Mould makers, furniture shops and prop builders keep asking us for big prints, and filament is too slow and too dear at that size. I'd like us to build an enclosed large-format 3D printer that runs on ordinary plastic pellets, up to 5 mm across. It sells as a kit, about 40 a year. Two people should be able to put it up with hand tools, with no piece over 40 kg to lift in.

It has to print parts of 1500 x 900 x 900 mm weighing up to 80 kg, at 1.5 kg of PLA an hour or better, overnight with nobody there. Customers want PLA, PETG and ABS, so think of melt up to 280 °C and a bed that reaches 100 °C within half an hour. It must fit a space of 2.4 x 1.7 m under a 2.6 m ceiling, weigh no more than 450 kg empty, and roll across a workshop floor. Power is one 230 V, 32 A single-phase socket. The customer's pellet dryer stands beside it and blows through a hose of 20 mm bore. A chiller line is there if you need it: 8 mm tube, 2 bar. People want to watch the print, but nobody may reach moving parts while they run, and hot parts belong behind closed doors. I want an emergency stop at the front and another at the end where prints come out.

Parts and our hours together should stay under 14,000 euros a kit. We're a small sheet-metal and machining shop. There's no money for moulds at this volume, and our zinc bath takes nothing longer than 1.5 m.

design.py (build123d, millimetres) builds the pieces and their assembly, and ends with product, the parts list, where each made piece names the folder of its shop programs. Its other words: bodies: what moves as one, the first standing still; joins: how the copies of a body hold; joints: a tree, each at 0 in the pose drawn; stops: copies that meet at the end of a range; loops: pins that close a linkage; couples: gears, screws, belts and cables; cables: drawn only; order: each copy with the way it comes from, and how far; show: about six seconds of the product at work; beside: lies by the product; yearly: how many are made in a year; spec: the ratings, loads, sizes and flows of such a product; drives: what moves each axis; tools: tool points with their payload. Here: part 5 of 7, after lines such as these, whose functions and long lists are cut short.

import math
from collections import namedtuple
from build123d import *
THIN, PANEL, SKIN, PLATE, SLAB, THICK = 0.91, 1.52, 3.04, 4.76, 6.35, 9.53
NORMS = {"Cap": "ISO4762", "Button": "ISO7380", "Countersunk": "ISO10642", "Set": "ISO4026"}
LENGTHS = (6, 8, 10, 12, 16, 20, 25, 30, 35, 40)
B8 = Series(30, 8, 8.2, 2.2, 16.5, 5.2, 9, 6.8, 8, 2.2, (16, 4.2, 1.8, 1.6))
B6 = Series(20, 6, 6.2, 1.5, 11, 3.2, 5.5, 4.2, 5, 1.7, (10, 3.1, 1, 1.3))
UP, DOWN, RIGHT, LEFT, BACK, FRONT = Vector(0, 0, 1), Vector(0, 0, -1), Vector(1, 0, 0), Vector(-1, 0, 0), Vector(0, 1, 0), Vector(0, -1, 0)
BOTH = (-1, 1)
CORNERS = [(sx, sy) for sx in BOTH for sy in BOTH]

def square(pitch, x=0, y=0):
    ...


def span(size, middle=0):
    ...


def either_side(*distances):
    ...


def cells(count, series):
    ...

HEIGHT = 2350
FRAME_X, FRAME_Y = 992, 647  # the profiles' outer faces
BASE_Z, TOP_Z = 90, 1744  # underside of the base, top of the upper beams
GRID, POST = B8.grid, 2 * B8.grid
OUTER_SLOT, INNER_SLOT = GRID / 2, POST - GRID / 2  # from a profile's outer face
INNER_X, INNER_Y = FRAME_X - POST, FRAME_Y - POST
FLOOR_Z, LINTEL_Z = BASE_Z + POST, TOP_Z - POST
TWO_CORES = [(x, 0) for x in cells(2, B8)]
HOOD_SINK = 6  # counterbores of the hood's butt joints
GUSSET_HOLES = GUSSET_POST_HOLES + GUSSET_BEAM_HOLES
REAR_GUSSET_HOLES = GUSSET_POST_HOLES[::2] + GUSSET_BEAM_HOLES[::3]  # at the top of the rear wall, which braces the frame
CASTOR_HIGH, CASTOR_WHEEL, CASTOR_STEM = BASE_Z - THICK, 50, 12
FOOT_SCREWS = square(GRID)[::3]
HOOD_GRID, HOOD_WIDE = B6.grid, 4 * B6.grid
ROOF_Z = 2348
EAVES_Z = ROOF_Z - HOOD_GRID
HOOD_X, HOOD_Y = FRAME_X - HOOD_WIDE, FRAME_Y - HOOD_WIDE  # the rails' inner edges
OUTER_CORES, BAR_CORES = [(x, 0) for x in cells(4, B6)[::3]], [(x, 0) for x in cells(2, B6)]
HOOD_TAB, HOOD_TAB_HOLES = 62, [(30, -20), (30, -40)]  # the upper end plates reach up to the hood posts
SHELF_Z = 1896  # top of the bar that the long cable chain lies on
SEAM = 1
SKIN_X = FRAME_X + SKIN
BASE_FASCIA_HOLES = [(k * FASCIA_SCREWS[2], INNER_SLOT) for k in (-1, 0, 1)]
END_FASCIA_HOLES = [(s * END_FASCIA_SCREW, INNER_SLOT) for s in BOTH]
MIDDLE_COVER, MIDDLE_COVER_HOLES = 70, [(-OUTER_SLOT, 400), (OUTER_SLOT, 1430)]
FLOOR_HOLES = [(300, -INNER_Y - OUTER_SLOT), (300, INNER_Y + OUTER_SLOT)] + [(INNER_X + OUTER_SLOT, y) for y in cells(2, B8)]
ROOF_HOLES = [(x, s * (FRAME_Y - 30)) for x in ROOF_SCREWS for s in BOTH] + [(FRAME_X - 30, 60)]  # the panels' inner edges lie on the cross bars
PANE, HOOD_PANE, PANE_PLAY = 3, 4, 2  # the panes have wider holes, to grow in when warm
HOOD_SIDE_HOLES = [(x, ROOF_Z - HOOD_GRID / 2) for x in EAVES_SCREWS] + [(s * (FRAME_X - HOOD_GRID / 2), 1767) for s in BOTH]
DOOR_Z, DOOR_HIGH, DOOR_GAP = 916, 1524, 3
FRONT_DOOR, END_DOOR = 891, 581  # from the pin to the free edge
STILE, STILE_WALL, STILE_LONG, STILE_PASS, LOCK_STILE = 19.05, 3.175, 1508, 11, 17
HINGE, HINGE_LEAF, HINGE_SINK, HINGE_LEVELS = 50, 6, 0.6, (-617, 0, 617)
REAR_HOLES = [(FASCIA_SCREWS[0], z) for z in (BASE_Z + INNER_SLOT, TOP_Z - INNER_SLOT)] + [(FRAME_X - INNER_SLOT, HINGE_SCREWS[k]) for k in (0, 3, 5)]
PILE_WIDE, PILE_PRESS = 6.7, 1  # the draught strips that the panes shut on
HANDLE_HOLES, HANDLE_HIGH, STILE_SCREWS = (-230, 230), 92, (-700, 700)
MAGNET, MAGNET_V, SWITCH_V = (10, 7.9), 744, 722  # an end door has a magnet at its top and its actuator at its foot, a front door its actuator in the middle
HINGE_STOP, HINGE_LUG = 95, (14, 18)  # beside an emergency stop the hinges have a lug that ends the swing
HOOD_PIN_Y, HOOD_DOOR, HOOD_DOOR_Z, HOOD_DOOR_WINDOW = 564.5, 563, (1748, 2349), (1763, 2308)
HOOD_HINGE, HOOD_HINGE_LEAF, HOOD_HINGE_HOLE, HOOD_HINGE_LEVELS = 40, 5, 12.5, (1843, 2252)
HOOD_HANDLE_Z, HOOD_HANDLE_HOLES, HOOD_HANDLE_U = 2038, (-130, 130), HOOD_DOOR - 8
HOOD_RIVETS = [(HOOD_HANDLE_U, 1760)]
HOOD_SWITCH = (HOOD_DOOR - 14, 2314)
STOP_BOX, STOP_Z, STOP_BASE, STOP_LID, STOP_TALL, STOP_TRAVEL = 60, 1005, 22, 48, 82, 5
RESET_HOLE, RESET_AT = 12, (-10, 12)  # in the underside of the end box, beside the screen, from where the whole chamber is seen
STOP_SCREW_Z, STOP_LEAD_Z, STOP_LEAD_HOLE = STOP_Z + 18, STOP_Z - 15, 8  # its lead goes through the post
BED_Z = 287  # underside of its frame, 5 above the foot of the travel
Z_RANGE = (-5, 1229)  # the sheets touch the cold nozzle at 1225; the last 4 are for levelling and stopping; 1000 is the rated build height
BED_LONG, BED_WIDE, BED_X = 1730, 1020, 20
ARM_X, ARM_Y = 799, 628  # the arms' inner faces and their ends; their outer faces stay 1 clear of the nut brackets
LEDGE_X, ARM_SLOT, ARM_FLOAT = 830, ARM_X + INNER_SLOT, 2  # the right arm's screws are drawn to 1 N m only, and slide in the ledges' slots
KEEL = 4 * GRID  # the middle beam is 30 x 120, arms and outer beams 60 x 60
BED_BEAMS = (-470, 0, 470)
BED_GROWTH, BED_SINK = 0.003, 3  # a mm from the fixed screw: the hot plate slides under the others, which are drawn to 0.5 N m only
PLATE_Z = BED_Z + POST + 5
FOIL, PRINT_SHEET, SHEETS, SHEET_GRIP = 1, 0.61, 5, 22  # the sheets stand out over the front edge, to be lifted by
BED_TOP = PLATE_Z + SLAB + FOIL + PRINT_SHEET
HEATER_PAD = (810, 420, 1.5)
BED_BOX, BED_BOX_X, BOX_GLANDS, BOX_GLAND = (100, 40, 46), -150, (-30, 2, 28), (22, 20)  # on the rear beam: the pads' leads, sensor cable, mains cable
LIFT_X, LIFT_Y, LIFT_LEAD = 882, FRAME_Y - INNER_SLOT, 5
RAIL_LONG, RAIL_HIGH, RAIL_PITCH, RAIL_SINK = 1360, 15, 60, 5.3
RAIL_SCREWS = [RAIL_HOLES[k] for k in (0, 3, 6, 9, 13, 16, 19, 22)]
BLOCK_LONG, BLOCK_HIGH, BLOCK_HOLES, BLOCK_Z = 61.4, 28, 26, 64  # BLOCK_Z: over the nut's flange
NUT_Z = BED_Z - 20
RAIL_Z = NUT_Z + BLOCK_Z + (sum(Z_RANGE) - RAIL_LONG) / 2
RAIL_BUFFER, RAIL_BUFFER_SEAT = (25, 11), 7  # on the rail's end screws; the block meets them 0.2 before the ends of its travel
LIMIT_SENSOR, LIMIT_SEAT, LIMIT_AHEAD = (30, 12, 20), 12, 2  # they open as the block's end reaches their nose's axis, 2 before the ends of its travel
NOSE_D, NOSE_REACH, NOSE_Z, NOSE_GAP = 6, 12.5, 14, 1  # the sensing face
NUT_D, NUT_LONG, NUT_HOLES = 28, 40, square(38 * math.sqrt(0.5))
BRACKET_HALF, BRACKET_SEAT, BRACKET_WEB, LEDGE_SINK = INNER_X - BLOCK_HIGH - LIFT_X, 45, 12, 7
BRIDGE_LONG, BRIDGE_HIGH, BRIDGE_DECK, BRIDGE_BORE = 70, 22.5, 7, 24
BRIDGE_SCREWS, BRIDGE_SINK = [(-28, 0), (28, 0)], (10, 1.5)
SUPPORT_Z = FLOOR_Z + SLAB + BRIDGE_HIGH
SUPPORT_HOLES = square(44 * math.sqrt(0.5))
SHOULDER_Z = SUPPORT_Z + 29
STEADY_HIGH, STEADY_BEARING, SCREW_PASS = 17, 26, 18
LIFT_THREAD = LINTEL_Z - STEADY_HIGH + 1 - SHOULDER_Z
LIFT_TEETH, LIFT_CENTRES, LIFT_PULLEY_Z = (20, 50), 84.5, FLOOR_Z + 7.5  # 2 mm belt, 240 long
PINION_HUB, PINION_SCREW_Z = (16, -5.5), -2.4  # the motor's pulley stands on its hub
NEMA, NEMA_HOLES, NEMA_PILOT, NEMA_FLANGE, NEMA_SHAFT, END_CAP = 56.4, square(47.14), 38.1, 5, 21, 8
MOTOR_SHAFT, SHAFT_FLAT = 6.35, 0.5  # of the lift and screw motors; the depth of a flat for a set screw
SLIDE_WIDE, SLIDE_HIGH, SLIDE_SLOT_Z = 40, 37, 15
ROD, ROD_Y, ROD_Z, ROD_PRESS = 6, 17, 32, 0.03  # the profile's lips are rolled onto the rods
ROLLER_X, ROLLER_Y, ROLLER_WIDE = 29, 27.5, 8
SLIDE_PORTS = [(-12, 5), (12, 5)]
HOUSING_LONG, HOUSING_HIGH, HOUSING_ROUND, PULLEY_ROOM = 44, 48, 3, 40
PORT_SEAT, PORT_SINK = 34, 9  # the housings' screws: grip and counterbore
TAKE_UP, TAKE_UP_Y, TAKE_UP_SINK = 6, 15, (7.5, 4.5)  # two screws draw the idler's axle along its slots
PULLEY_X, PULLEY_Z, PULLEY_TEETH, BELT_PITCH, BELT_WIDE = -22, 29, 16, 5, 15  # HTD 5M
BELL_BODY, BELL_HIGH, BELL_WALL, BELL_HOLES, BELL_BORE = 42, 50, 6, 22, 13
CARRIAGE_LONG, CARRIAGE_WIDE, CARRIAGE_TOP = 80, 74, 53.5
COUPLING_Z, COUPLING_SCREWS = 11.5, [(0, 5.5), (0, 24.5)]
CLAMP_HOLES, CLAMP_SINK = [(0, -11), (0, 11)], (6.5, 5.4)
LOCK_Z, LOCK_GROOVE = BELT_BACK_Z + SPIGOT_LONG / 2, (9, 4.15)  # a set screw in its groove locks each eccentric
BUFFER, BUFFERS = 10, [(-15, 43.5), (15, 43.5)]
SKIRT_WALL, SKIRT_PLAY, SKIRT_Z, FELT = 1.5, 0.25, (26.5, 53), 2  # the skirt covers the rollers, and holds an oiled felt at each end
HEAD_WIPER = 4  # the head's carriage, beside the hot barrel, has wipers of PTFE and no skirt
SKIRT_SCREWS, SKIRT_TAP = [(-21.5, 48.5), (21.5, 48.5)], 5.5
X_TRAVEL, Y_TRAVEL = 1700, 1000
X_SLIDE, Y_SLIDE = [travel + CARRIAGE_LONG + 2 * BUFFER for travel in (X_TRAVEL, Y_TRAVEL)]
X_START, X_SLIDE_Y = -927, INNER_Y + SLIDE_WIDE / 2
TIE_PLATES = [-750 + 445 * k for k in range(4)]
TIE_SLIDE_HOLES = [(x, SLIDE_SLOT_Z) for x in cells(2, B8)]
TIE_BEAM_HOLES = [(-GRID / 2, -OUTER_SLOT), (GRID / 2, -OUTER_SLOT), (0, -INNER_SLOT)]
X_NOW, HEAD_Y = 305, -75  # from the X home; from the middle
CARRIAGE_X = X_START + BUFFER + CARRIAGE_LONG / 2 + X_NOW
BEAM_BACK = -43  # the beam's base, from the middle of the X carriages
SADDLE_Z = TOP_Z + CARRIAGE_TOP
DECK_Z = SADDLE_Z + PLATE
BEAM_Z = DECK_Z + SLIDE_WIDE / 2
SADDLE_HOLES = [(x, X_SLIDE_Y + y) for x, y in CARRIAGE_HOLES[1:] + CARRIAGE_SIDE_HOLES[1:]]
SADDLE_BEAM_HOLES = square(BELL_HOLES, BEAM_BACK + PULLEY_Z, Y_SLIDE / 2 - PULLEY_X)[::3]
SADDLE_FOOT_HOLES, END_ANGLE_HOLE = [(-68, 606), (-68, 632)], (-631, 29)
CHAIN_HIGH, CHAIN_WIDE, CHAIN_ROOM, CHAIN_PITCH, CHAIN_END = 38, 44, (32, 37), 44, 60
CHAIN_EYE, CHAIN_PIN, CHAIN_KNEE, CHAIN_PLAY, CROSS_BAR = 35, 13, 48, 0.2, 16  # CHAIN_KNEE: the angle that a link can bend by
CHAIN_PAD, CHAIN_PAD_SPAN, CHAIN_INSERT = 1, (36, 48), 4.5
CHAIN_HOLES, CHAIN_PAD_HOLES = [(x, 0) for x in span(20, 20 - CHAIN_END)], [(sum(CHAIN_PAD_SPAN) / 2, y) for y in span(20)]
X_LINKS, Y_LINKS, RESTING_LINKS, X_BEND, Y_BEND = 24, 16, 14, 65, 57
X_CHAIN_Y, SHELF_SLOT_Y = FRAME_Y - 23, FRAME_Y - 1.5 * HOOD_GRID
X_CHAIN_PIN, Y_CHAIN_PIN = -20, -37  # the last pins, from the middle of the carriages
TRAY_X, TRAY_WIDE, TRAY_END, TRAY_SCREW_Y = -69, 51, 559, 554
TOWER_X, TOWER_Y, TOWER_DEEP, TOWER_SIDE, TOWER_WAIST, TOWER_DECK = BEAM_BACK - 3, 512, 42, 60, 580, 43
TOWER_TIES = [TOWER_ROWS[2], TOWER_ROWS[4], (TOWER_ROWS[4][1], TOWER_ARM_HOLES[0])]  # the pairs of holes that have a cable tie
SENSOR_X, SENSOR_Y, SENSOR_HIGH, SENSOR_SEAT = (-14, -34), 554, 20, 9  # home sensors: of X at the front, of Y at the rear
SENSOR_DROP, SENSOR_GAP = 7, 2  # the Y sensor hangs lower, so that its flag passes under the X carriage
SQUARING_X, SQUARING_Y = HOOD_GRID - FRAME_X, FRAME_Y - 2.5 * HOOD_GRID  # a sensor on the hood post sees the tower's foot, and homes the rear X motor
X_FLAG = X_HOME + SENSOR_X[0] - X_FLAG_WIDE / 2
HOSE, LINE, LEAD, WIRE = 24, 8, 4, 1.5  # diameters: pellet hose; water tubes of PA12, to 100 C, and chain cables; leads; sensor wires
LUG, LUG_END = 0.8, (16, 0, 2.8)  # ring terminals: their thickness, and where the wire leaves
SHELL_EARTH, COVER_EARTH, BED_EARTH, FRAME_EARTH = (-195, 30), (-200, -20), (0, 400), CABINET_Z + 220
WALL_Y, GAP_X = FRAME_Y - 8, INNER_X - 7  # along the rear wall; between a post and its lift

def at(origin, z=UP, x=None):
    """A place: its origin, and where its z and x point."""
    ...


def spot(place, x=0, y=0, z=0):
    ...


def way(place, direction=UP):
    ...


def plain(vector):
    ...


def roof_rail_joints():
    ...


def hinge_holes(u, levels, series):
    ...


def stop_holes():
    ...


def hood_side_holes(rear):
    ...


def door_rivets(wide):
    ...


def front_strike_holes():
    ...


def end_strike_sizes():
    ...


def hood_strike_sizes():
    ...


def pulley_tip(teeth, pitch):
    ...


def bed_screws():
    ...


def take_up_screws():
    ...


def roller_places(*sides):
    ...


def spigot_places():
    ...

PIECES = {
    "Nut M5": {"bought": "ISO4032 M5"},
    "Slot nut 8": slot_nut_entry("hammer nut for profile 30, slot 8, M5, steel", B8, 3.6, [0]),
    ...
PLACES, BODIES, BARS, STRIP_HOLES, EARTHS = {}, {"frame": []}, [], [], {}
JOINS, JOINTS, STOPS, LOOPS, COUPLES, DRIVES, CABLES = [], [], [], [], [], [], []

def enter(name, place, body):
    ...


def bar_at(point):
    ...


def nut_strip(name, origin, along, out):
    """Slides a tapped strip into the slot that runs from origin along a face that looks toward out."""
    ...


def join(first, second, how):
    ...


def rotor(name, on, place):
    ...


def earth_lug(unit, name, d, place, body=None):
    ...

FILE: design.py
class Unit:
    """What is built up step by step: the machine, or a group that is built aside."""

    def __init__(self, name, body="frame"):
        self.name, self.body, self.steps = name, body, []

    def step(self, names, come, travel=60):
        """come: the way the copies come from, a list of moves from their place outward, or a word if they are made up in place."""
        if isinstance(come, str):
            how = {"in_place": come}
        elif isinstance(come, list):
            how = {"path": [plain(move) for move in come]}
        else:
            how = {"from": plain(come), "travel": travel} if self.steps else {}
        self.steps.append({"put": names, **how})
        return names

    def put(self, name, place, come=UP, travel=60, body=None):
        return self.put_all(name, [place], come, travel, body)[0]

    def put_all(self, name, places, come=UP, travel=60, body=None):
        return self.step([enter(name, place, body or self.body) for place in places], come, travel)

    def put_unit(self, parts, place, come=UP, travel=60):
        """The parts {name: body} of one bought unit."""
        return self.step([enter(name, place, body or self.body) for name, body in parts.items()], come, travel)

    def take(self, unit, come=UP, travel=100):
        self.steps.append({"group": unit.name, "steps": unit.steps})
        self.step(["@" + unit.name], come, travel)
        return unit

    def screw(self, kind, d, length, place, points=((0, 0),), body=None, room=5):
        """Screws whose heads bear on the plane of place."""
        name = f"{kind} screw M{d}x{length}"
        PIECES[name] = {"bought": f"{NORMS[kind]} M{d}x{length}", "finish": "stainless steel" if kind in ("Cap", "Set") or d == 3 else "blackened steel"}
        return self.put_all(name, [place * Pos(*p) for p in points], way(place), length + room, body)

    def slot_screw(self, kind, heads, out, grip, body=None, room=5, nut=None):
        """M5 screws that hold a thickness grip on slotted profiles; the nuts slide into each profile before it is built in."""
        feet, length = [head - out * grip for head in heads], None
        while feet:
            foot = feet.pop(0)
            bar = bar_at(foot - out)
            s = bar.series
            length = max(n for n in LENGTHS if n <= grip + s.floor - 0.5)
            if any((foot - hole).length < 0.01 for hole in STRIP_HOLES):
                continue
            mate = next((f for f in feet if abs(abs((f - foot).dot(bar.along)) - s.grid) < 0.01 and (f - foot).length < s.grid + 0.01), None)
            if mate is not None:
                feet.remove(mate)
            middle = foot if mate is None else (foot + mate) / 2
            bar.load(nut or (f"Slot nut {s.slot}" if mate is None else f"Double slot nut {s.slot}"), at(middle - out * s.lip, out, bar.along))
        return self.screw(kind, 5, length, at(heads[0], out), [plain(spot(at(heads[0], out).inverse(), *head)) for head in heads], body, room)

    def lay(self, name, origin, u, v, out, t, holes=(), kind="Button", body=None, room=5):
        """A flat piece with its x along u and its y along v, lying on a face that looks toward out, and screwed to the slots under it."""
        origin = Vector(origin)
        copy = self.put(name, at(origin if u.cross(v).dot(out) > 0 else origin + out * t, u.cross(v), u), out, 25 + room, body)
        if holes:
            self.slot_screw(kind, [origin + u * a + v * b + out * t for a, b in holes], out, t, body, room)
        return copy


class Bar(Unit):
    """A slotted profile with the nuts that it carries."""

    def __init__(self, name, place, wide, high, length, series, body="frame"):
        self.copy = enter(name, place, body)
        super().__init__(self.copy.lower().replace("-", " "), body)
        self.back, self.size, self.series, self.along, self.nuts = place.inverse(), (wide, high, length), series, way(place), []
        self.steps.append({"put": [self.copy]})
        self.loaded = False
        BARS.append(self)

    def holds(self, point):
        p = spot(self.back, *point)
        return abs(p.X) < self.size[0] / 2 and abs(p.Y) < self.size[1] / 2 and 0 < p.Z < self.size[2]

    def load_in(self, unit):
        """Its nuts slide in at this step of the unit."""
        unit.step(self.nuts, self.along, self.size[2] + 20)
        self.loaded = True

    def load(self, name, place):
        if not self.loaded:
            self.load_in(self)
        self.nuts.append(enter(name, place, self.body))


def corner_plate(machine, name, corner, u, v, out, holes=GUSSET_HOLES):
    corner = Vector(corner)
    if u.X + u.Y > 0:
        for slot in (OUTER_SLOT, INNER_SLOT):
            nut_strip("Beam nut strip" if u.X else "End nut strip", corner - u * corner.dot(u) + v * slot, u, out)
    if v.Z > 0:
        for strip, slot in (("Post nut strip", OUTER_SLOT), ("Hinge nut strip", INNER_SLOT)):
            nut_strip(strip, corner + u * slot + DOWN * BASE_Z, UP, out)
    machine.lay(name, corner, u, v, out, SKIN, holes)


def fit_frame(machine):
    low, high = BASE_Z + GRID, TOP_Z - GRID
    machine.take(Bar("Floor bearer", at((0, -INNER_Y, low), BACK, UP), POST, GRID, 2 * INNER_Y, B8))
    for s in BOTH:  # the screws' heads slide into a slot of the beam, and are tightened through its holes
        y = s * (FRAME_Y - OUTER_SLOT)
        machine.screw("Button", 8, 20, at((0, s * (INNER_Y + B8.lip), low), BACK * s, UP), TWO_CORES)
        base = machine.take(Bar("Base beam", at((-s * INNER_X, s * (FRAME_Y - GRID), low), RIGHT * s, BACK * s), POST, POST, 2 * INNER_X, B8), RIGHT, FRAME_X)
        post = Bar("Middle post", at((0, y, FLOOR_Z)), POST, GRID, LINTEL_Z - FLOOR_Z, B8)
        for z, out in ((FLOOR_Z, DOWN), (LINTEL_Z, UP)):
            post.screw("Button", 8, 20, at(Vector(0, y, z) + out * B8.lip, out), TWO_CORES)
        machine.take(post, RIGHT, FRAME_X)
        machine.take(Bar("Top beam", at((s * INNER_X, s * (FRAME_Y - GRID), high), LEFT * s, BACK * s), POST, POST, 2 * INNER_X, B8), RIGHT, FRAME_X)
        base.load_in(machine)
    for sx in BOTH:
        for sy in BOTH:
            place = at((sx * (FRAME_X - GRID), sy * (FRAME_Y - GRID), BASE_Z), UP, BACK if sy > 0 else RIGHT)
            machine.take(Bar("Stop post" if sx > 0 else "Corner post", place, POST, POST, TOP_Z - BASE_Z, B8), RIGHT * sx)
            for z, v in ((BASE_Z, UP), (TOP_Z, DOWN)):
                name, holes = ("Rear corner plate", REAR_GUSSET_HOLES) if (sy, z) == (1, TOP_Z) else ("Corner plate", GUSSET_HOLES)
                corner_plate(machine, name, (sx * FRAME_X, sy * FRAME_Y, z), LEFT * sx, v, BACK * sy, holes)
        for z in (low, high):
            machine.take(Bar("End beam", at((sx * (FRAME_X - GRID), -INNER_Y, z), BACK), POST, POST, 2 * INNER_Y, B8), RIGHT * sx)
        for sy in BOTH:
            place = at((sx * (FRAME_X - HOOD_GRID / 2), sy * (FRAME_Y - HOOD_WIDE / 2), TOP_Z), UP, BACK)
            machine.take(Bar("Rear hood post" if sy > 0 else "Hood post", place, HOOD_WIDE, HOOD_GRID, EAVES_Z - TOP_Z, B6))
            corner_plate(machine, "Corner plate", (sx * FRAME_X, sy * FRAME_Y, BASE_Z), FRONT * sy, UP, RIGHT * sx)
            corner_plate(machine, "Hood corner plate", (sx * FRAME_X, sy * FRAME_Y, TOP_Z), FRONT * sy, DOWN, RIGHT * sx)
            machine.slot_screw("Button", [Vector(sx * (FRAME_X + SKIN), sy * (FRAME_Y - u), TOP_Z - v) for u, v in HOOD_TAB_HOLES], RIGHT * sx, SKIN)
    for sx, sy in CORNERS:
        x, y = sx * (FRAME_X - GRID), sy * (FRAME_Y - GRID)
        machine.put("Foot plate", Pos(x, y, CASTOR_HIGH), DOWN)
        machine.screw("Countersunk", 8, 25, at((x, y, CASTOR_HIGH), DOWN, BACK), FOOT_SCREWS)
        machine.put("Castor", at((x, y, 0), UP, RIGHT * sx), DOWN)


def fit_hood(machine):
    z, post_x = ROOF_Z - HOOD_GRID / 2, FRAME_X - HOOD_GRID
    shelf = Vector(0, FRAME_Y - HOOD_GRID, SHELF_Z - HOOD_GRID / 2)
    machine.take(Bar("Chain shelf", at(shelf + LEFT * post_x, RIGHT), 2 * HOOD_GRID, HOOD_GRID, 2 * post_x, B6), BACK)
    roof = Unit("roof frame")
    roof.take(Bar("Roof bar", at((-HOOD_X, 0, z), RIGHT), 2 * HOOD_GRID, HOOD_GRID, 2 * HOOD_X, B6))
    for s in BOTH:
        machine.screw("Cap", 5, 25, at(shelf + RIGHT * s * (FRAME_X - HOOD_SINK), RIGHT * s), BAR_CORES)
        roof.take(Bar("Roof end rail", at((s * (HOOD_X + HOOD_WIDE / 2), -HOOD_Y, z), BACK, RIGHT * s), HOOD_WIDE, HOOD_GRID, 2 * HOOD_Y, B6))
        roof.screw("Cap", 5, 85, at((s * (FRAME_X - HOOD_SINK), 0, z), RIGHT * s), BAR_CORES)
    for s, name in zip(BOTH, ("front eaves", "rear eaves")):  # the heads of the cross bar's screws slide into the rail's slot, and are tightened through its holes
        eaves = Unit(name)
        rail = eaves.take(Bar("Roof rail", at((-s * FRAME_X, s * (HOOD_Y + HOOD_WIDE / 2), z), RIGHT * s, BACK * s), HOOD_WIDE, HOOD_GRID, 2 * FRAME_X, B6))
        bar = Bar("Roof cross bar", at((0, s * HOOD_GRID, z), BACK * s), 2 * HOOD_GRID, HOOD_GRID, HOOD_Y - HOOD_GRID, B6)
        bar.screw("Button", 5, 12, at((0, s * (HOOD_Y + B6.lip), z), BACK * s), BAR_CORES)
        eaves.take(bar, RIGHT, FRAME_X + POST)
        rail.load_in(eaves)
        nut_strip("Roof nut strip", (0, s * (FRAME_Y - 1.5 * HOOD_GRID), ROOF_Z), RIGHT, UP)
        nut_strip("Eaves nut strip", (0, s * FRAME_Y, z), RIGHT, BACK * s)
        roof.take(eaves)
        roof.screw("Cap", 5, 85, at((0, s * (FRAME_Y - HOOD_SINK), z), BACK * s), [(x, 0) for x in roof_rail_joints()])
    machine.take(roof)
    over_posts = [(sx * (FRAME_X - HOOD_GRID / 2), sy * (HOOD_Y + HOOD_WIDE / 2) + y) for sx, sy in CORNERS for y, _ in OUTER_CORES]
    machine.screw("Cap", 5, 25, Pos(0, 0, ROOF_Z - HOOD_SINK), over_posts)


def fit_floor(machine):
    """Each half goes in tilted through a front opening and is swung down."""
    top = FLOOR_Z + PANEL
    for s in BOTH:
        machine.put("Floor panel", at((0, 0, FLOOR_Z), UP, RIGHT * s), [Vector(100 * s, 0, 150), FRONT * 1400])
        machine.steps[-1]["turn"] = {"at": [s * SEAM / 2, 0, top], "axis": [0, -s, 0], "angle": 60}
        machine.slot_screw("Button", [Vector(s * x, y, top) for x, y in FLOOR_HOLES[:2]], UP, PANEL, room=150)


def fit_draught_strips(machine):
    for s in BOTH:
        for name, corner, u, out in (("Front", (s * INNER_X, -FRAME_Y, 0), LEFT * s, FRONT), ("End", (s * FRAME_X, -INNER_Y, 0), BACK, RIGHT * s)):
            origin = Vector(corner) - out * (PANE + PILE_WIDE - PILE_PRESS)
            join(machine.lay(name + " draught strip", origin, u, UP, out, PILE_WIDE), bar_at(origin - u + UP * DOOR_Z).copy, "glue")


def fit_cladding(machine):
    machine.lay("Base fascia", (0, -FRAME_Y, BASE_Z), RIGHT, UP, FRONT, SKIN, BASE_FASCIA_HOLES)
    machine.lay("Middle cover", (0, -FRAME_Y, 0), RIGHT, UP, FRONT, SKIN, MIDDLE_COVER_HOLES)
    for s, side in zip(BOTH, ("Front", "Rear")):
        machine.lay("Top end fascia", (s * FRAME_X, 0, TOP_Z), BACK, DOWN, RIGHT * s, SKIN, END_FASCIA_HOLES)
        machine.lay("Base end fascia", (s * FRAME_X, 0, BASE_Z), BACK, UP, RIGHT * s, SKIN, END_FASCIA_HOLES)
        machine.lay("Rear panel", (0, FRAME_Y, 0), RIGHT * s, UP, BACK, PANEL, REAR_HOLES if s < 0 else REAR_HOLES[:-1])  # the last comes with the console
        machine.lay("Roof panel", (0, 0, ROOF_Z), RIGHT * s, BACK * s, UP, PANEL, ROOF_HOLES)
        window, out = Unit(side.lower() + " hood window"), BACK * s
        pane = window.lay(side + " hood pane", out * FRAME_Y, RIGHT, UP, out, HOOD_PANE)
        window.lay(side + " hood frame", out * (FRAME_Y + HOOD_PANE), RIGHT, UP, out, PANEL)
        face = s * (FRAME_Y + HOOD_PANE + PANEL)
        if s > 0:
            fit_ports(window, pane)
        machine.take(window, out)
        for holes in (HOOD_SIDE_HOLES, hood_side_holes(s > 0)[len(HOOD_SIDE_HOLES):]):
            machine.slot_screw("Button", [Vector(x, face, z) for x, z in holes], out, HOOD_PANE + PANEL)


def hang(machine, door, pin, u, out, hood, with_stop=False):
    """Screws the hinges to a door, and hangs it. It swings until its leaves meet."""
    prefix, t, hole, series = ("Hood hinge", HOOD_HINGE_LEAF, HOOD_HINGE_HOLE, B6) if hood else ("Stop hinge" if with_stop else "Hinge", HINGE_LEAF, GRID / 2, B8)
    levels, head = HOOD_HINGE_LEVELS if hood else HINGE_LEVELS, t - HINGE_SINK
    for level in levels:
        place = at(pin + UP * level, out, u)
        leaves = door.put_unit({prefix + " frame leaf": "frame", prefix + " door leaf": None}, place, out, 30)
        door.screw("Countersunk", 5, 20, place * Pos(0, 0, head), hinge_holes(hole, [0], series))
    machine.take(door, out)
    machine.slot_screw("Countersunk", [pin + u * a + UP * v + out * head for a, v in hinge_holes(-hole, levels, series)], out, head + SKIN)
    swing = HINGE_STOP if with_stop else 180
    JOINTS.append({"name": door.name, "type": "hinge", "on": "frame", "moves": door.name, "at": plain(spot(place, z=t)), "axis": plain(u.cross(out)), "range": [0, swing]})
    STOPS.append({"joint": door.name, "at": swing, "between": leaves[::-1]})


def shut_on(door, magnet, strike_copy):
    JOINTS[-1]["holds_by"] = [magnet, strike_copy]
    STOPS.append({"joint": door.name, "at": 0, "between": [magnet, strike_copy]})


def lower_door(machine, name, face, pane, wide, corner, u, out, strike_copy, with_stop):
    machine.lay("Stop post cover" if with_stop else "Post cover", corner, u, UP, out, SKIN)
    door, pin, lock = Unit(name, name), corner + u * POST + out * SKIN + UP * DOOR_Z, wide - LOCK_STILE

    def on_door(a, depth, facing=1):
        return at(pin + u * a - out * depth, out * facing, UP.cross(out * facing))

    door.lay(face, pin - out * SKIN, u, UP, out, SKIN)
    door.lay(pane, pin - out * SKIN, u, UP, -out, PANE)
    door.put_all("Door rivet", [on_door(a, 0) * Pos(0, v, 0) for a, v in door_rivets(wide)], out, 20)
    door.put("Hinge stile", on_door(GRID / 2, SKIN + PANE), -out)
    door.put("Lock stile", on_door(lock, SKIN + PANE), -out)
    door.screw("Button", 4, 25, on_door(lock, 0), [(0, v) for v in STILE_SCREWS])
    door.put("Door handle", on_door(lock, 0), out)
    door.screw("Button", 6, 20, on_door(lock, SKIN + PANE + STILE_WALL, -1), [(0, v) for v in HANDLE_HOLES], room=STILE)
    back = on_door(lock, SKIN + PANE + STILE, -1)
    magnet = door.put("Door actuator", back * Pos(0, -SWITCH_V if out.X else 0, 0), -out, 20)
    if out.X:
        magnet = door.put("Door magnet", back * Pos(0, MAGNET_V, 0), -out, 20)
    if with_stop:
        emergency_stop(machine, corner, u, out)
    hang(machine, door, pin, u, out, False, with_stop)
    shut_on(door, magnet, strike_copy)


def emergency_stop(machine, corner, u, out):
    # The button latches when pushed and is twisted free; only the push is a joint
    name, place = "end stop button" if out.X else "front stop button", at(corner + u * GRID + out * SKIN + UP * STOP_Z, out, -u)
    base = machine.put("Reset stop base" if out.X else "Stop base", place, out)
    if out.X:
        join(machine.put("Reset button", place * at((RESET_AT[0], -STOP_BOX / 2, RESET_AT[1]), FRONT), DOWN, 20), base, "snap")
    machine.slot_screw("Button", [corner + u * a + UP * z + out * (SKIN + 2.5) for a, z in stop_holes()], out, SKIN + 2.5, room=30)
    hole = corner + u * OUTER_SLOT + UP * STOP_LEAD_Z
    join(machine.put("Sleeve grommet", at(hole + out * (SKIN + 2.5), out), out, 90), bar_at(hole - out).copy, "press")
    lid, button = machine.put_unit({"Stop lid": None, "Stop button": name}, place, out)
    JOINTS.append({"name": name, "type": "slide", "on": "frame", "moves": name, "at": plain(spot(place, z=STOP_LID)), "axis": plain(-out), "range": [0, STOP_TRAVEL]})
    STOPS.append({"joint": name, "at": STOP_TRAVEL, "between": [button, lid]})


def hood_door(machine, name, sx, sy, strike_copy):
    door, pin, u, out = Unit(name, name), Vector(sx * SKIN_X, sy * HOOD_PIN_Y, 0), FRONT * sy, RIGHT * sx
    inside, grip = pin - out * (SKIN + PANE), u * HOOD_HANDLE_U + UP * HOOD_HANDLE_Z
    machine.lay("Hood post cover", (sx * FRAME_X, sy * FRAME_Y, 0), u, UP, out, SKIN)
    nut_strip("Hood nut strip", pin - out * SKIN - u * HOOD_HINGE_HOLE, UP, out)
    door.lay("Hood door", pin - out * SKIN, u, UP, out, SKIN)
    door.lay("Hood door pane", pin - out * SKIN, u, UP, -out, PANE)
    door.lay("Hood stile", inside, u, UP, -out, THICK)
    door.put_all("Door rivet", [at(pin + u * a + UP * z, out) for a, z in HOOD_RIVETS], out, 20)
    door.put("Hood handle", at(pin + grip, out), out)
    door.screw("Button", 4, 12, at(inside + grip, -out), [(0, v) for v in HOOD_HANDLE_HOLES])
    magnet = door.put("Door actuator", at(inside + u * HOOD_SWITCH[0] + UP * HOOD_SWITCH[1], -out), -out, 20)
    hang(machine, door, pin, u, out, True)
    shut_on(door, magnet, strike_copy)


def door_switches(machine, strike_place, switch):
    machine.put_all("Door switch", [strike_place * at((0, s * switch[0], switch[1]), RIGHT) for s in BOTH], [way(strike_place, LEFT) * 20, way(strike_place, DOWN) * 40, way(strike_place, RIGHT) * 200])


def fit_doors(machine):
    inner = Vector(0, GRID - FRAME_Y, DOOR_Z)
    plate = machine.lay("Front strike", inner, RIGHT, UP, BACK, SKIN, front_strike_holes(), room=90)
    machine.put_all("Door switch", [at(inner + (s * (INNER_X - FRONT_DOOR + LOCK_STILE), 0, 0), FRONT) for s in BOTH], BACK, 40)
    strikes = {}
    for sx in BOTH:
        face, deep, switch = end_strike_sizes()
        foot = at((sx * face, 0, FLOOR_Z + PANEL), DOWN, RIGHT * sx)  # its screws also hold the floor
        machine.put("End strike", foot)
        machine.slot_screw("Button", [spot(foot, -deep, y, -SKIN) for y in cells(2, B8)], UP, SKIN + PANEL, room=120)
        door_switches(machine, foot, switch)
        for name, z, series, (face, deep, switch) in (("End strike", LINTEL_Z, B8, end_strike_sizes()), ("Hood strike", EAVES_Z, B6, hood_strike_sizes())):
            place = at((sx * face, 0, z), UP, RIGHT * sx)
            strikes[name, sx] = machine.put(name, place, DOWN)
            machine.slot_screw("Button", [spot(place, -deep, y, -SKIN) for y in cells(2, series)], DOWN, SKIN, room=120)
            if name == "Hood strike":
                door_switches(machine, place, switch)
    for sx, end in zip(BOTH, ("left", "right")):
        corner = Vector(sx * FRAME_X, -FRAME_Y, 0)
        lower_door(machine, f"{end} front door", f"{end.title()} front door", "Front door pane", FRONT_DOOR, corner, LEFT * sx, FRONT, plate, sx > 0)
        for sy, leaf in zip(BOTH, ("front", "rear")):
            corner, face = Vector(sx * FRAME_X, sy * FRAME_Y, 0), "Right end door" if sx == sy else "Left end door"
            lower_door(machine, f"{end} end {leaf} door", face, "End door pane", END_DOOR, corner, FRONT * sy, RIGHT * sx, strikes["End strike", sx], sx + sy == 2)
            hood_door(machine, f"{end} hood {leaf} door", sx, sy, strikes["Hood strike", sx])


def fit_job(machine):
    machine.put("Printed job", Pos(0, 0, BED_TOP), RIGHT, 1800, "job")
    JOINTS.append({"name": "job", "type": "slide", "on": "bed", "moves": "job", "at": [0, -300, BED_TOP], "axis": [0, 0, 1], "range": [0, 100], "loose": True})


def fit_lift(machine):
    JOINTS.append({"name": "z axis", "type": "slide", "on": "frame", "moves": "bed", "at": [-INNER_X + 10, -LIFT_Y, NUT_Z + BLOCK_Z], "axis": [0, 0, 1], "range": list(Z_RANGE)})
    for s in BOTH:
        for z, out in ((FLOOR_Z, UP), (LINTEL_Z, DOWN)):
            nut_strip("Lift nut strip", (0, s * LIFT_Y, z), RIGHT, out)
    for k, (sx, sy) in enumerate(CORNERS, 1):
        inward, axis = LEFT * sx, Vector(sx * LIFT_X, sy * LIFT_Y, 0)
        rail = at((sx * INNER_X, sy * LIFT_Y, RAIL_Z), inward, UP)
        nut_strip("Rail nut strip", rail.position, UP, inward)
        machine.step([enter("Lift rail", rail, "frame"), enter("Lift block", rail * Pos(NUT_Z + BLOCK_Z - RAIL_Z, 0, 0), "bed")], inward)
        first, *middle, last = [(x, 0) for x in RAIL_SCREWS]
        machine.screw("Cap", 4, 16, rail * Pos(0, 0, RAIL_HIGH - RAIL_SINK), middle, room=200)
        machine.put_all("Rail buffer", [rail * Pos(*p, RAIL_HIGH) for p in (first, last)], inward, 200)
        machine.screw("Cap", 4, 30, rail * Pos(0, 0, RAIL_HIGH + RAIL_BUFFER_SEAT), (first, last), room=200)

        spindle, motor, unit = f"z screw {k}", f"z motor {k}", Unit(f"lift drive {k}")
        foot, nut = at(axis, UP, LEFT * sy), at(axis + UP * NUT_Z, UP, RIGHT * sx)
        drive = foot * Pos(0, LIFT_CENTRES, 0)
        screw_copy, nut_copy = unit.step([enter("Lift screw", foot * Pos(0, 0, SHOULDER_Z), spindle), enter("Lift nut", nut, "bed")], UP)
        unit.put("Nut bracket", nut, UP, LIFT_THREAD, "bed")
        unit.screw("Cap", 5, 20, nut * at((0, 0, -10), DOWN), NUT_HOLES, "bed")
        bearing = Unit(f"screw support {k}")
        bearing.put("Lift bridge", foot * Pos(0, 0, FLOOR_Z + SLAB))
        bearing.put_unit({"Screw support": None, "Screw support inner": spindle}, foot * Pos(0, 0, SUPPORT_Z))
        bearing.screw("Cap", 4, 16, foot * Pos(0, 0, SUPPORT_Z + 10), SUPPORT_HOLES, room=25)
        unit.take(bearing, DOWN)
        unit.put("Screw lock nut", foot * Pos(0, 0, SUPPORT_Z - 7), DOWN, 30, spindle)
        wheel = unit.put("Lift screw pulley", foot * Pos(0, 0, LIFT_PULLEY_Z), DOWN, 30, spindle)
        unit.screw("Set", 4, 8, foot * at((0, SHAFT_FLAT - 13, LIFT_PULLEY_Z + 5.5), FRONT), body=spindle, room=30)
        loop = unit.put("Lift belt", foot * Location((0, 0, LIFT_PULLEY_Z + 5.5), (0, 0, 90)), "wound")  # an endless belt that is laid round its pulleys
        base = Unit(f"lift motor {k}")
        base.put_unit({"Lift motor": None, "Lift motor shaft": motor}, drive * Pos(0, 0, FLOOR_Z))
        pinion = base.put("Lift motor pulley", drive * Pos(0, 0, LIFT_PULLEY_Z), UP, 30, motor)
        base.screw("Set", 4, 5, drive * at((MOTOR_SHAFT / 2 - SHAFT_FLAT + 5, 0, LIFT_PULLEY_Z + PINION_SCREW_Z), RIGHT), body=motor)
        base.put("Lift base", foot * Pos(0, 0, FLOOR_Z))
        base.screw("Button", 5, 12, drive * Pos(0, 0, FLOOR_Z + SLAB), NEMA_HOLES)
        unit.take(base, DOWN, 60)
        _, inner = unit.put_unit({"Steady bearing outer": None, "Steady bearing inner": spindle}, foot * Pos(0, 0, SHOULDER_Z + LIFT_THREAD))
        unit.put("Screw steady", foot * Location((0, 0, LINTEL_Z - STEADY_HIGH), (0, 0, 180)))
        machine.take(unit, [inward * 250, FRONT * sy * 300, UP * HEIGHT])
        machine.slot_screw("Cap", [spot(foot, *p, SUPPORT_Z - BRIDGE_SINK[1]) for p in BRIDGE_SCREWS], UP, SLAB + BRIDGE_HIGH - BRIDGE_SINK[1])
        machine.slot_screw("Button", [spot(foot, *p, LINTEL_Z - STEADY_HIGH) for p in BRIDGE_SCREWS], DOWN, STEADY_HIGH)
        machine.screw("Cap", 4, 16, nut * at((BRACKET_HALF - BRACKET_WEB, 0, BLOCK_Z), LEFT), square(BLOCK_HOLES), "bed", 90)
        join(inner, screw_copy, "press")
        rotor(spindle, "frame", foot * Pos(0, 0, SUPPORT_Z + 14))
        rotor(motor, "frame", drive * Pos(0, 0, FLOOR_Z))
        COUPLES.append({"follows": spindle, "drive": "z axis", "ratio": -360 / LIFT_LEAD, "between": [screw_copy, nut_copy], "unit": True})
        COUPLES.append({"follows": motor, "drive": spindle, "between": [pinion, wheel], "belt": loop})
    # Four motors at half of 0.55 N m, 2.5 : 1, lead 5, efficiency 0.85; one is named for all
    DRIVES.append({"joint": "z axis", "by": ["Lift motor-1", "Lift motor shaft-1"], "rated": 2900, "peak": 5800, "speed": 15, "brake": True})

def fit_lift_limits(machine):
    for s, end, come in zip(BOTH, Z_RANGE, (BACK, RIGHT)):
        place = at((-INNER_X, FRAME_Y - OUTER_SLOT, NUT_Z + BLOCK_Z + end + s * (BLOCK_LONG / 2 - LIMIT_AHEAD)), RIGHT, UP)
        machine.put("Limit sensor", place, come)
        machine.slot_screw("Cap", [spot(place, z=LIMIT_SEAT)], RIGHT, LIMIT_SEAT, room=120)
    for s in BOTH:
        place = at((s * GAP_X, INNER_Y, BASE_Z + INNER_SLOT), FRONT)
        join(machine.put("Cable clamp", place, FRONT, 150), bar_at(spot(place, z=-1)).copy, "snap")


def fit_bed(machine):
    bed, frame, z = Unit("bed", "bed"), Unit("bed frame", "bed"), BED_Z + GRID
    beams = [Bar("Bed beam", at((-s * ARM_X, s * (BED_BEAMS[2] + GRID / 2), z), RIGHT * s, UP), POST, POST, 2 * ARM_X, B8, "bed") for s in BOTH]
    beams.insert(1, Bar("Bed keel", at((-ARM_X, 0, BED_Z + POST - KEEL / 2), RIGHT, UP), KEEL, GRID, 2 * ARM_X, B8, "bed"))
    left, right = [Bar("Bed arm", at((s * (ARM_X + GRID), -s * ARM_Y, z), BACK * s, UP), POST, POST, 2 * ARM_Y, B8, "bed") for s in BOTH]
    for s in BOTH:
        nut_strip("Arm nut strip", (s * ARM_SLOT, 0, BED_Z), BACK, DOWN)
    frame.take(left)
    for beam, y in zip(beams, BED_BEAMS):  # the screws' heads slide into the arms' slots, and are tightened through their holes
        nut_strip("Bed nut strip", (0, y, BED_Z + POST), RIGHT, UP)
        for s in BOTH:
            beam.screw("Button", 8, 20, at((s * (ARM_X + B8.lip), y, z), RIGHT * s, UP), TWO_CORES)
        frame.take(beam, BACK, 2 * ARM_Y)
    frame.take(right, BACK, 2 * ARM_Y)
    bed.take(frame, [Vector(0, -200, 100), RIGHT * 2 * FRAME_X])  # it goes in tilted through an end opening, and is swung down onto the ledges
    bed.steps[-1]["turn"] = {"at": [0, ARM_Y, BED_Z], "axis": [-1, 0, 0], "angle": 45}
    box = at((BED_BOX_X, BED_BEAMS[2] + INNER_SLOT, BED_Z + INNER_SLOT), BACK)
    bed.put("Bed junction box", box)
    bed.slot_screw("Cap", [spot(box, x, 0, 4) for x in cells(2, B8)], BACK, 4, room=45)
    bed.put_all("Bed insulator", [Pos(0, y, BED_Z + POST) for y in BED_BEAMS])
    hot = Unit("hot plate", "bed")
    plate = hot.put("Bed plate", Pos(0, 0, PLATE_Z))
    for pad in hot.put_all("Heater pad", [Pos(sx * (HEATER_PAD[0] + 20) / 2, sy * BED_BEAMS[2] / 2, PLATE_Z) for sx, sy in CORNERS], DOWN, 80):
        join(pad, plate, "glue")
    bed.take(hot)
    heads = PLATE_Z + SLAB - BED_SINK
    bed.slot_screw("Button", [Vector(x, y, heads) for x, y in bed_screws()], UP, heads - BED_Z - POST)
    earth = at((*BED_EARTH, PLATE_Z), DOWN, FRONT)
    earth_lug(bed, "bed", 4, earth)
    bed.screw("Button", 4, 6, earth * Pos(0, 0, LUG), room=80)
    foil = bed.put("Magnetic foil", Pos(BED_X, 0, PLATE_Z + SLAB))
    join(foil, plate, "glue")
    for sheet in bed.put_all("Print sheet", [Pos(BED_X + (k - SHEETS // 2) * BED_LONG / SHEETS, 0, BED_TOP - PRINT_SHEET) for k in range(SHEETS)]):
        join(sheet, foil, "magnet")
    machine.steps += bed.steps
    for sx, sy in CORNERS:
        machine.slot_screw("Cap", [Vector(sx * ARM_SLOT, sy * LIFT_Y + y, NUT_Z + LEDGE_SINK) for y in cells(2, B8)], DOWN, BED_Z - NUT_Z - LEDGE_SINK, "bed", 25)


def belt_slide(name, letter, place, length, position, motor_side, body, rider, joint):
    """A slide with its motor at x = 0, and its carriage, which belongs to the body rider, at x = position."""
    along, across, up = way(place, RIGHT), way(place, BACK * motor_side), way(place)
    section = place * at((0, 0, 0), RIGHT, BACK)
    unit, far = Unit(name + " slide", body), place * Location((length, 0, 0), (0, 0, 180))
    bar = unit.take(Bar(f"{letter} slide profile", section, SLIDE_WIDE, 2 * SLIDE_HIGH, length, B6, body))
    for rod in unit.put_all(f"{letter} guide rod", [section * Pos(s * ROD_Y, ROD_Z, 0) for s in BOTH], along, length + 10):
        join(rod, bar.copy, "crimp")

    truck, middle = Unit(name + " carriage", rider), place * Location((position, 0, 0), (0, 0, 180 * (motor_side > 0)))  # the eccentrics lie away from the motor
    carriage = truck.put("Carriage", middle)
    truck.put_all("Eccentric", [middle * Pos(*p) for p in spigot_places()], -up, 20)
    for s, (x, y) in zip(BOTH, spigot_places()):
        truck.screw("Set", 4, 5, middle * at((x + s * (LOCK_GROOVE[0] / 2 + 5), y, LOCK_Z), RIGHT * s))
    truck.put_all("Track roller", [middle * Pos(*p, ROD_Z) for p in roller_places(*BOTH)], -up, 20)
    truck.screw("Button", 5, 20, middle * at((0, 0, ROD_Z - ROLLER_WIDE / 2), DOWN), roller_places(*BOTH))
    clamp = truck.put("Belt clamp", middle * Pos(0, 0, PULLEY_Z + pulley_tip(PULLEY_TEETH, BELT_PITCH) / 2 - SKIN), -up, 30)
    truck.screw("Cap", 3, 10, middle * Pos(0, 0, CARRIAGE_TOP - CLAMP_SINK[1]), CLAMP_HOLES)
    ends = [middle * at((s * CARRIAGE_LONG / 2, 0, 0), RIGHT * s, BACK * s) for s in BOTH]
    if rider == "head":
        grip = HEAD_WIPER
        truck.put_all("Head wiper", ends, up, 40)
    else:
        grip = FELT + SKIRT_WALL
        truck.put_all("Rod wiper", ends, up, 40)
        truck.put("Carriage skirt", place * Pos(position, 0, 0), up, 40)
    for end in ends:
        truck.screw("Button", 3, 8, end * Pos(0, 0, grip), SKIRT_SCREWS[1:] if way(end) == LEFT else SKIRT_SCREWS)
    unit.take(truck, -along, position + CARRIAGE_LONG)

    driven, idle = name + " drive", name + " idler"
    shaft_at, idler_at = place * at((PULLEY_X, 0, PULLEY_Z), BACK * motor_side), place * at((length - PULLEY_X, 0, PULLEY_Z), BACK * motor_side)
    head, tail = Unit(driven + " end", body), Unit(idle + " end", body)
    housings = head.put("Drive housing", place), tail.put("Idler housing", far)
    wheel = head.put("Drive pulley", shaft_at, along, 45, driven)
    shaft = head.put("Drive shaft", shaft_at, across, 50, driven)
    head.screw("Set", 4, 6, shaft_at * at((9.5, 0, 0), RIGHT), body=driven)
    for s in BOTH:
        outer, inner = head.put_unit({"Drive bearing outer": None, "Drive bearing inner": driven}, shaft_at * at((0, 0, s * SLIDE_WIDE / 2), UP * s), across * s, 40)
        join(outer, housings[0], "press")
        join(inner, shaft, "glue")  # with a retaining compound that lets go under a puller
    idler, _ = tail.put_unit({"Idler pulley": idle, "Idler hub": None}, idler_at, -along, 45)
    tail.put("Idler axle", idler_at, across, 45)
    tail.screw("Cap", 4, 25, far * at((TAKE_UP_SINK[1] - HOUSING_LONG, 0, 0), LEFT, FRONT), take_up_screws())
    buffers = []
    for end, housing, mouth in zip((head, tail), housings, (place, far)):
        buffers.append(end.put_all("Buffer", [mouth * at((0, *p), RIGHT) for p in BUFFERS], way(mouth, RIGHT), 15))
        for buffer in buffers[-1]:
            join(buffer, housing, "press")
        unit.take(end, way(mouth, LEFT), 40)
        unit.screw("Cap", 5, 45, mouth * at((-PORT_SEAT, 0, 0), LEFT, FRONT), SLIDE_PORTS)
    loop = unit.put(f"{letter} belt", shaft_at, "threaded")

    bell = shaft_at * Pos(0, 0, SLIDE_WIDE / 2)
    unit.put("Motor bell", bell, across)
    unit.screw("Cap", 4, 12, bell * Pos(0, 0, BELL_WALL), square(BELL_HOLES))
    unit.put("Coupling", bell * Pos(0, 0, COUPLING_Z), across, 50, driven)
    motor = unit.put_unit({"Axis motor": None, "Axis motor shaft": driven}, bell * at((0, 0, BELL_HIGH), DOWN, FRONT), across)
    unit.screw("Cap", 5, 10, bell * Pos(0, 0, BELL_HIGH + NEMA_FLANGE), NEMA_HOLES)
    unit.screw("Set", 4, 8, bell * at((0, -11.5, COUPLING_Z), FRONT), COUPLING_SCREWS, driven, 30)
    rotor(driven, body, shaft_at)
    rotor(idle, body, idler_at)
    forward = round(along.X + along.Y)
    COUPLES.append({"follows": driven, "drive": joint["name"], "ratio": forward * motor_side * 360 / (PULLEY_TEETH * BELT_PITCH), "between": [wheel, clamp], "belt": loop})
    COUPLES.append({"follows": idle, "drive": driven, "between": [idler, wheel], "belt": loop})
    for limit, pair in zip(joint["range"][::forward], buffers):
        STOPS.append({"joint": joint["name"], "at": limit, "between": [carriage, pair[0]]})
    return unit, motor


def fit_gantry(machine):
    x_axis = {"name": "x axis", "type": "slide", "on": "frame", "moves": "gantry", "at": [CARRIAGE_X, -X_SLIDE_Y, TOP_Z + ROD_Z], "axis": [1, 0, 0], "range": [-X_NOW, X_TRAVEL - X_NOW]}
    y_axis = {"name": "y axis", "type": "slide", "on": "gantry", "moves": "head", "at": [CARRIAGE_X + BEAM_BACK + ROD_Z, HEAD_Y, BEAM_Z], "axis": [0, 1, 0], "range": list(span(Y_TRAVEL, -HEAD_Y))}
    JOINTS.extend([x_axis, y_axis])
    for s, name in zip(BOTH, ("front x", "rear x")):
        slide, x_motor = belt_slide(name, "X", Pos(X_START, s * X_SLIDE_Y, TOP_Z), X_SLIDE, CARRIAGE_X - X_START, -s, "frame", "gantry", x_axis)
        machine.take(slide)
        for strip, z in (("Slide nut strip", SLIDE_SLOT_Z), ("Tie nut strip", -OUTER_SLOT), ("Tie nut strip", -INNER_SLOT)):
            nut_strip(strip, (0, s * INNER_Y, TOP_Z + z), RIGHT, FRONT * s)
        for x in TIE_PLATES:
            machine.lay("Tie plate", (x, s * INNER_Y, TOP_Z), RIGHT, UP, FRONT * s, SKIN, TIE_BEAM_HOLES, "Cap")
            machine.slot_screw("Cap", [Vector(x + u, s * (INNER_Y - SKIN), TOP_Z + v) for u, v in TIE_SLIDE_HOLES], FRONT * s, SKIN)

    beam = at((CARRIAGE_X + BEAM_BACK, Y_SLIDE / 2, BEAM_Z), RIGHT, FRONT)
    gantry, y_motor = belt_slide("y", "Y", beam, Y_SLIDE, Y_SLIDE / 2 - HEAD_Y, -1, "gantry", "head", y_axis)
    deck = Pos(CARRIAGE_X, 0, SADDLE_Z)
    for s, name in zip(BOTH, ("Front saddle", "Rear saddle")):
        gantry.put(name, deck, DOWN)
        gantry.screw("Countersunk", 4, 12, deck * at((0, 0, 0), DOWN), [(x, -s * y) for x, y in SADDLE_BEAM_HOLES])
    gantry.put("Sensor bracket", deck * Pos(SENSOR_X[1], SENSOR_Y, 0), DOWN)
    for point, length in (((SENSOR_X[0], -SENSOR_Y, 0), 12), ((SENSOR_X[1], SENSOR_Y, -SENSOR_DROP), 20)):
        gantry.put("Home sensor", deck * at(point, DOWN), DOWN)
        gantry.screw("Cap", 3, length, deck * at(point, DOWN) * Pos(0, 0, SENSOR_SEAT))
    machine.take(gantry)
    machine.screw("Countersunk", 5, 12, deck * Pos(0, 0, PLATE), [(x, s * y) for x, y in SADDLE_HOLES for s in BOTH], "gantry")
    # Half of 1.2 N m on a pulley of 80 mm a turn is 47 N a motor; X has two, and one is named for both
    DRIVES.append({"joint": "x axis", "by": x_motor, "rated": 90, "peak": 180, "speed": 200, "brake": False})
    DRIVES.append({"joint": "y axis", "by": y_motor, "rated": 45, "peak": 90, "speed": 200, "brake": False})


# A cable chain: its first pin, with x toward the bend; its last pin lies two bend radii higher, at x = reach + sense * the axis' travel
Chain = namedtuple("Chain", "axis on rider place links bend reach sense")
X_CHAIN = Chain("x axis", "frame", "gantry", Pos(X_START + X_SLIDE / 2 + X_CHAIN_PIN, X_CHAIN_Y, SHELF_Z + CHAIN_HIGH / 2), X_LINKS, X_BEND, X_NOW - X_TRAVEL / 2, 1)
Y_CHAIN = Chain("y axis", "gantry", "head", at((CARRIAGE_X + TRAY_X, Y_CHAIN_PIN, DECK_Z + PANEL + CHAIN_HIGH / 2), UP, FRONT), Y_LINKS, Y_BEND, -HEAD_Y, -1)


def chain_track(chain, straight):
    """The pins (x, z) of a chain that lies on its bed for a length straight, bends up, and comes back."""
    def on_track(s):
        turn = min(max((s - straight) / chain.bend, 0), math.pi)
        return min(s, straight) + chain.bend * math.sin(turn) - max(s - straight - math.pi * chain.bend, 0), chain.bend * (1 - math.cos(turn))

    pins, s = [(0, 0)], 0
    for _ in range(chain.links):
        for _ in range(8):
            s += CHAIN_PITCH - math.dist(on_track(s), pins[-1])
        pins.append(on_track(s))
    return pins


def chain_links(chain, travel=0):
    """Each link's pin and heading when the axis has moved so far."""
    end = chain.reach + chain.sense * travel
    straight = (chain.links * CHAIN_PITCH - math.pi * chain.bend + end) / 2
    for _ in range(5):
        straight += (end - chain_track(chain, straight)[-1][0]) / 2
    pins = chain_track(chain, straight)
    return [(a, math.degrees(math.atan2(b[1] - a[1], b[0] - a[0]))) for a, b in zip(pins, pins[1:])]


def link_places(chain):
    """The body of each link, and its place."""
    return {f"{chain.axis[0]} chain {k}": chain.place * Location((x, 0, z), (0, -heading, 0)) for k, ((x, z), heading) in enumerate(chain_links(chain), 1)}


def knees(chain, travel=0):
    headings = [0] + [heading for _, heading in chain_links(chain, travel)]
    return [b - a for a, b in zip(headings, headings[1:])]


def hang_chain(machine, chain):
    """Screws the moving end under its carrier, and springs the links on one by one from the fixed end."""
    end, on, axis = chain.place * Location((chain.reach, 0, 2 * chain.bend), (0, 180, 0)), chain.on, plain(way(chain.place, FRONT))
    machine.put("Moving chain end", end, way(end, RIGHT), 90, chain.rider)
    machine.screw("Button", 4, 8, end * at((0, 0, -CHAIN_HIGH / 2 - CHAIN_PAD - SKIN), DOWN), CHAIN_PAD_HOLES, chain.rider)
    for (name, place), knee in zip(link_places(chain).items(), knees(chain)):
        machine.put("Chain link", place, "opened", body=name)
        JOINTS.append({"name": name, "type": "hinge", "on": on, "moves": name, "at": plain(place.position), "axis": axis, "range": [round(k - knee, 5) for k in (0, CHAIN_KNEE)], "limp": True})
        on = name
    LOOPS.append({"between": [on, chain.rider], "at": plain(end.position), "axis": axis})


def fit_chains(machine):
    deck, tray = Pos(CARRIAGE_X, 0, DECK_Z), Unit("chain tray", "gantry")
    tray.put("Chain tray", deck * Pos(TRAY_X, 0, 0))
    tray.put("Fixed chain end", Y_CHAIN.place)
    tray.screw("Button", 4, 6, Y_CHAIN.place * at((0, 0, -CHAIN_HIGH / 2 - PANEL), DOWN), CHAIN_HOLES)
    machine.take(tray, LEFT)
    front, rear = [deck * Pos(TRAY_X, y, PANEL) for y in either_side(TRAY_SCREW_Y)]
    earth_lug(machine, "gantry", 4, rear * Rot(0, 0, 225), "gantry")
    for place in (front, rear * Pos(0, 0, LUG)):
        machine.screw("Button", 4, 6, place, body="gantry")
    for s, name in zip(BOTH, ("Gantry end angle", "Cable tower")):
        machine.put(name, deck * Pos(TOWER_X, 0, 0), LEFT, 80, "gantry")
        machine.screw("Button", 5, 8, deck * Pos(0, 0, SKIN), [(x, s * y) for x, y in SADDLE_FOOT_HOLES], "gantry")
    for near, far in TOWER_TIES:  # ties round the lines behind the web, drawn as cords
        corners = [(-TOWER_DEEP - 2, *near), (1, *near), (1, *far), (-TOWER_DEEP - 2, *far)]
        cable(WIRE + 0.5, route("gantry", *corners, corners[0], place=deck * Pos(TOWER_X, 0, 0), bend=2), finish="black plastic")
    flag = at((X_FLAG, -INNER_Y, TOP_Z), UP, LEFT)
    machine.put("X home flag", flag, BACK)
    machine.slot_screw("Button", [spot(flag, 0, -SKIN, -OUTER_SLOT)], BACK, SKIN, room=40)


def fit_long_chain(machine):
    sensor = at((SQUARING_X, SQUARING_Y, DECK_Z + SKIN + NOSE_GAP + NOSE_REACH), RIGHT, FRONT)
    machine.put("Limit sensor", sensor, RIGHT)
    machine.slot_screw("Cap", [spot(sensor, z=LIMIT_SEAT)], RIGHT, LIMIT_SEAT, room=120)
    x = X_CHAIN.place.position.X - RESTING_LINKS * CHAIN_PITCH
    machine.put("Resting chain", X_CHAIN.place, BACK)
    machine.slot_screw("Button", [Vector(x + u, SHELF_SLOT_Y, SHELF_Z + CHAIN_INSERT) for u, _ in CHAIN_HOLES], UP, CHAIN_INSERT, room=50)
    hang_chain(machine, X_CHAIN)
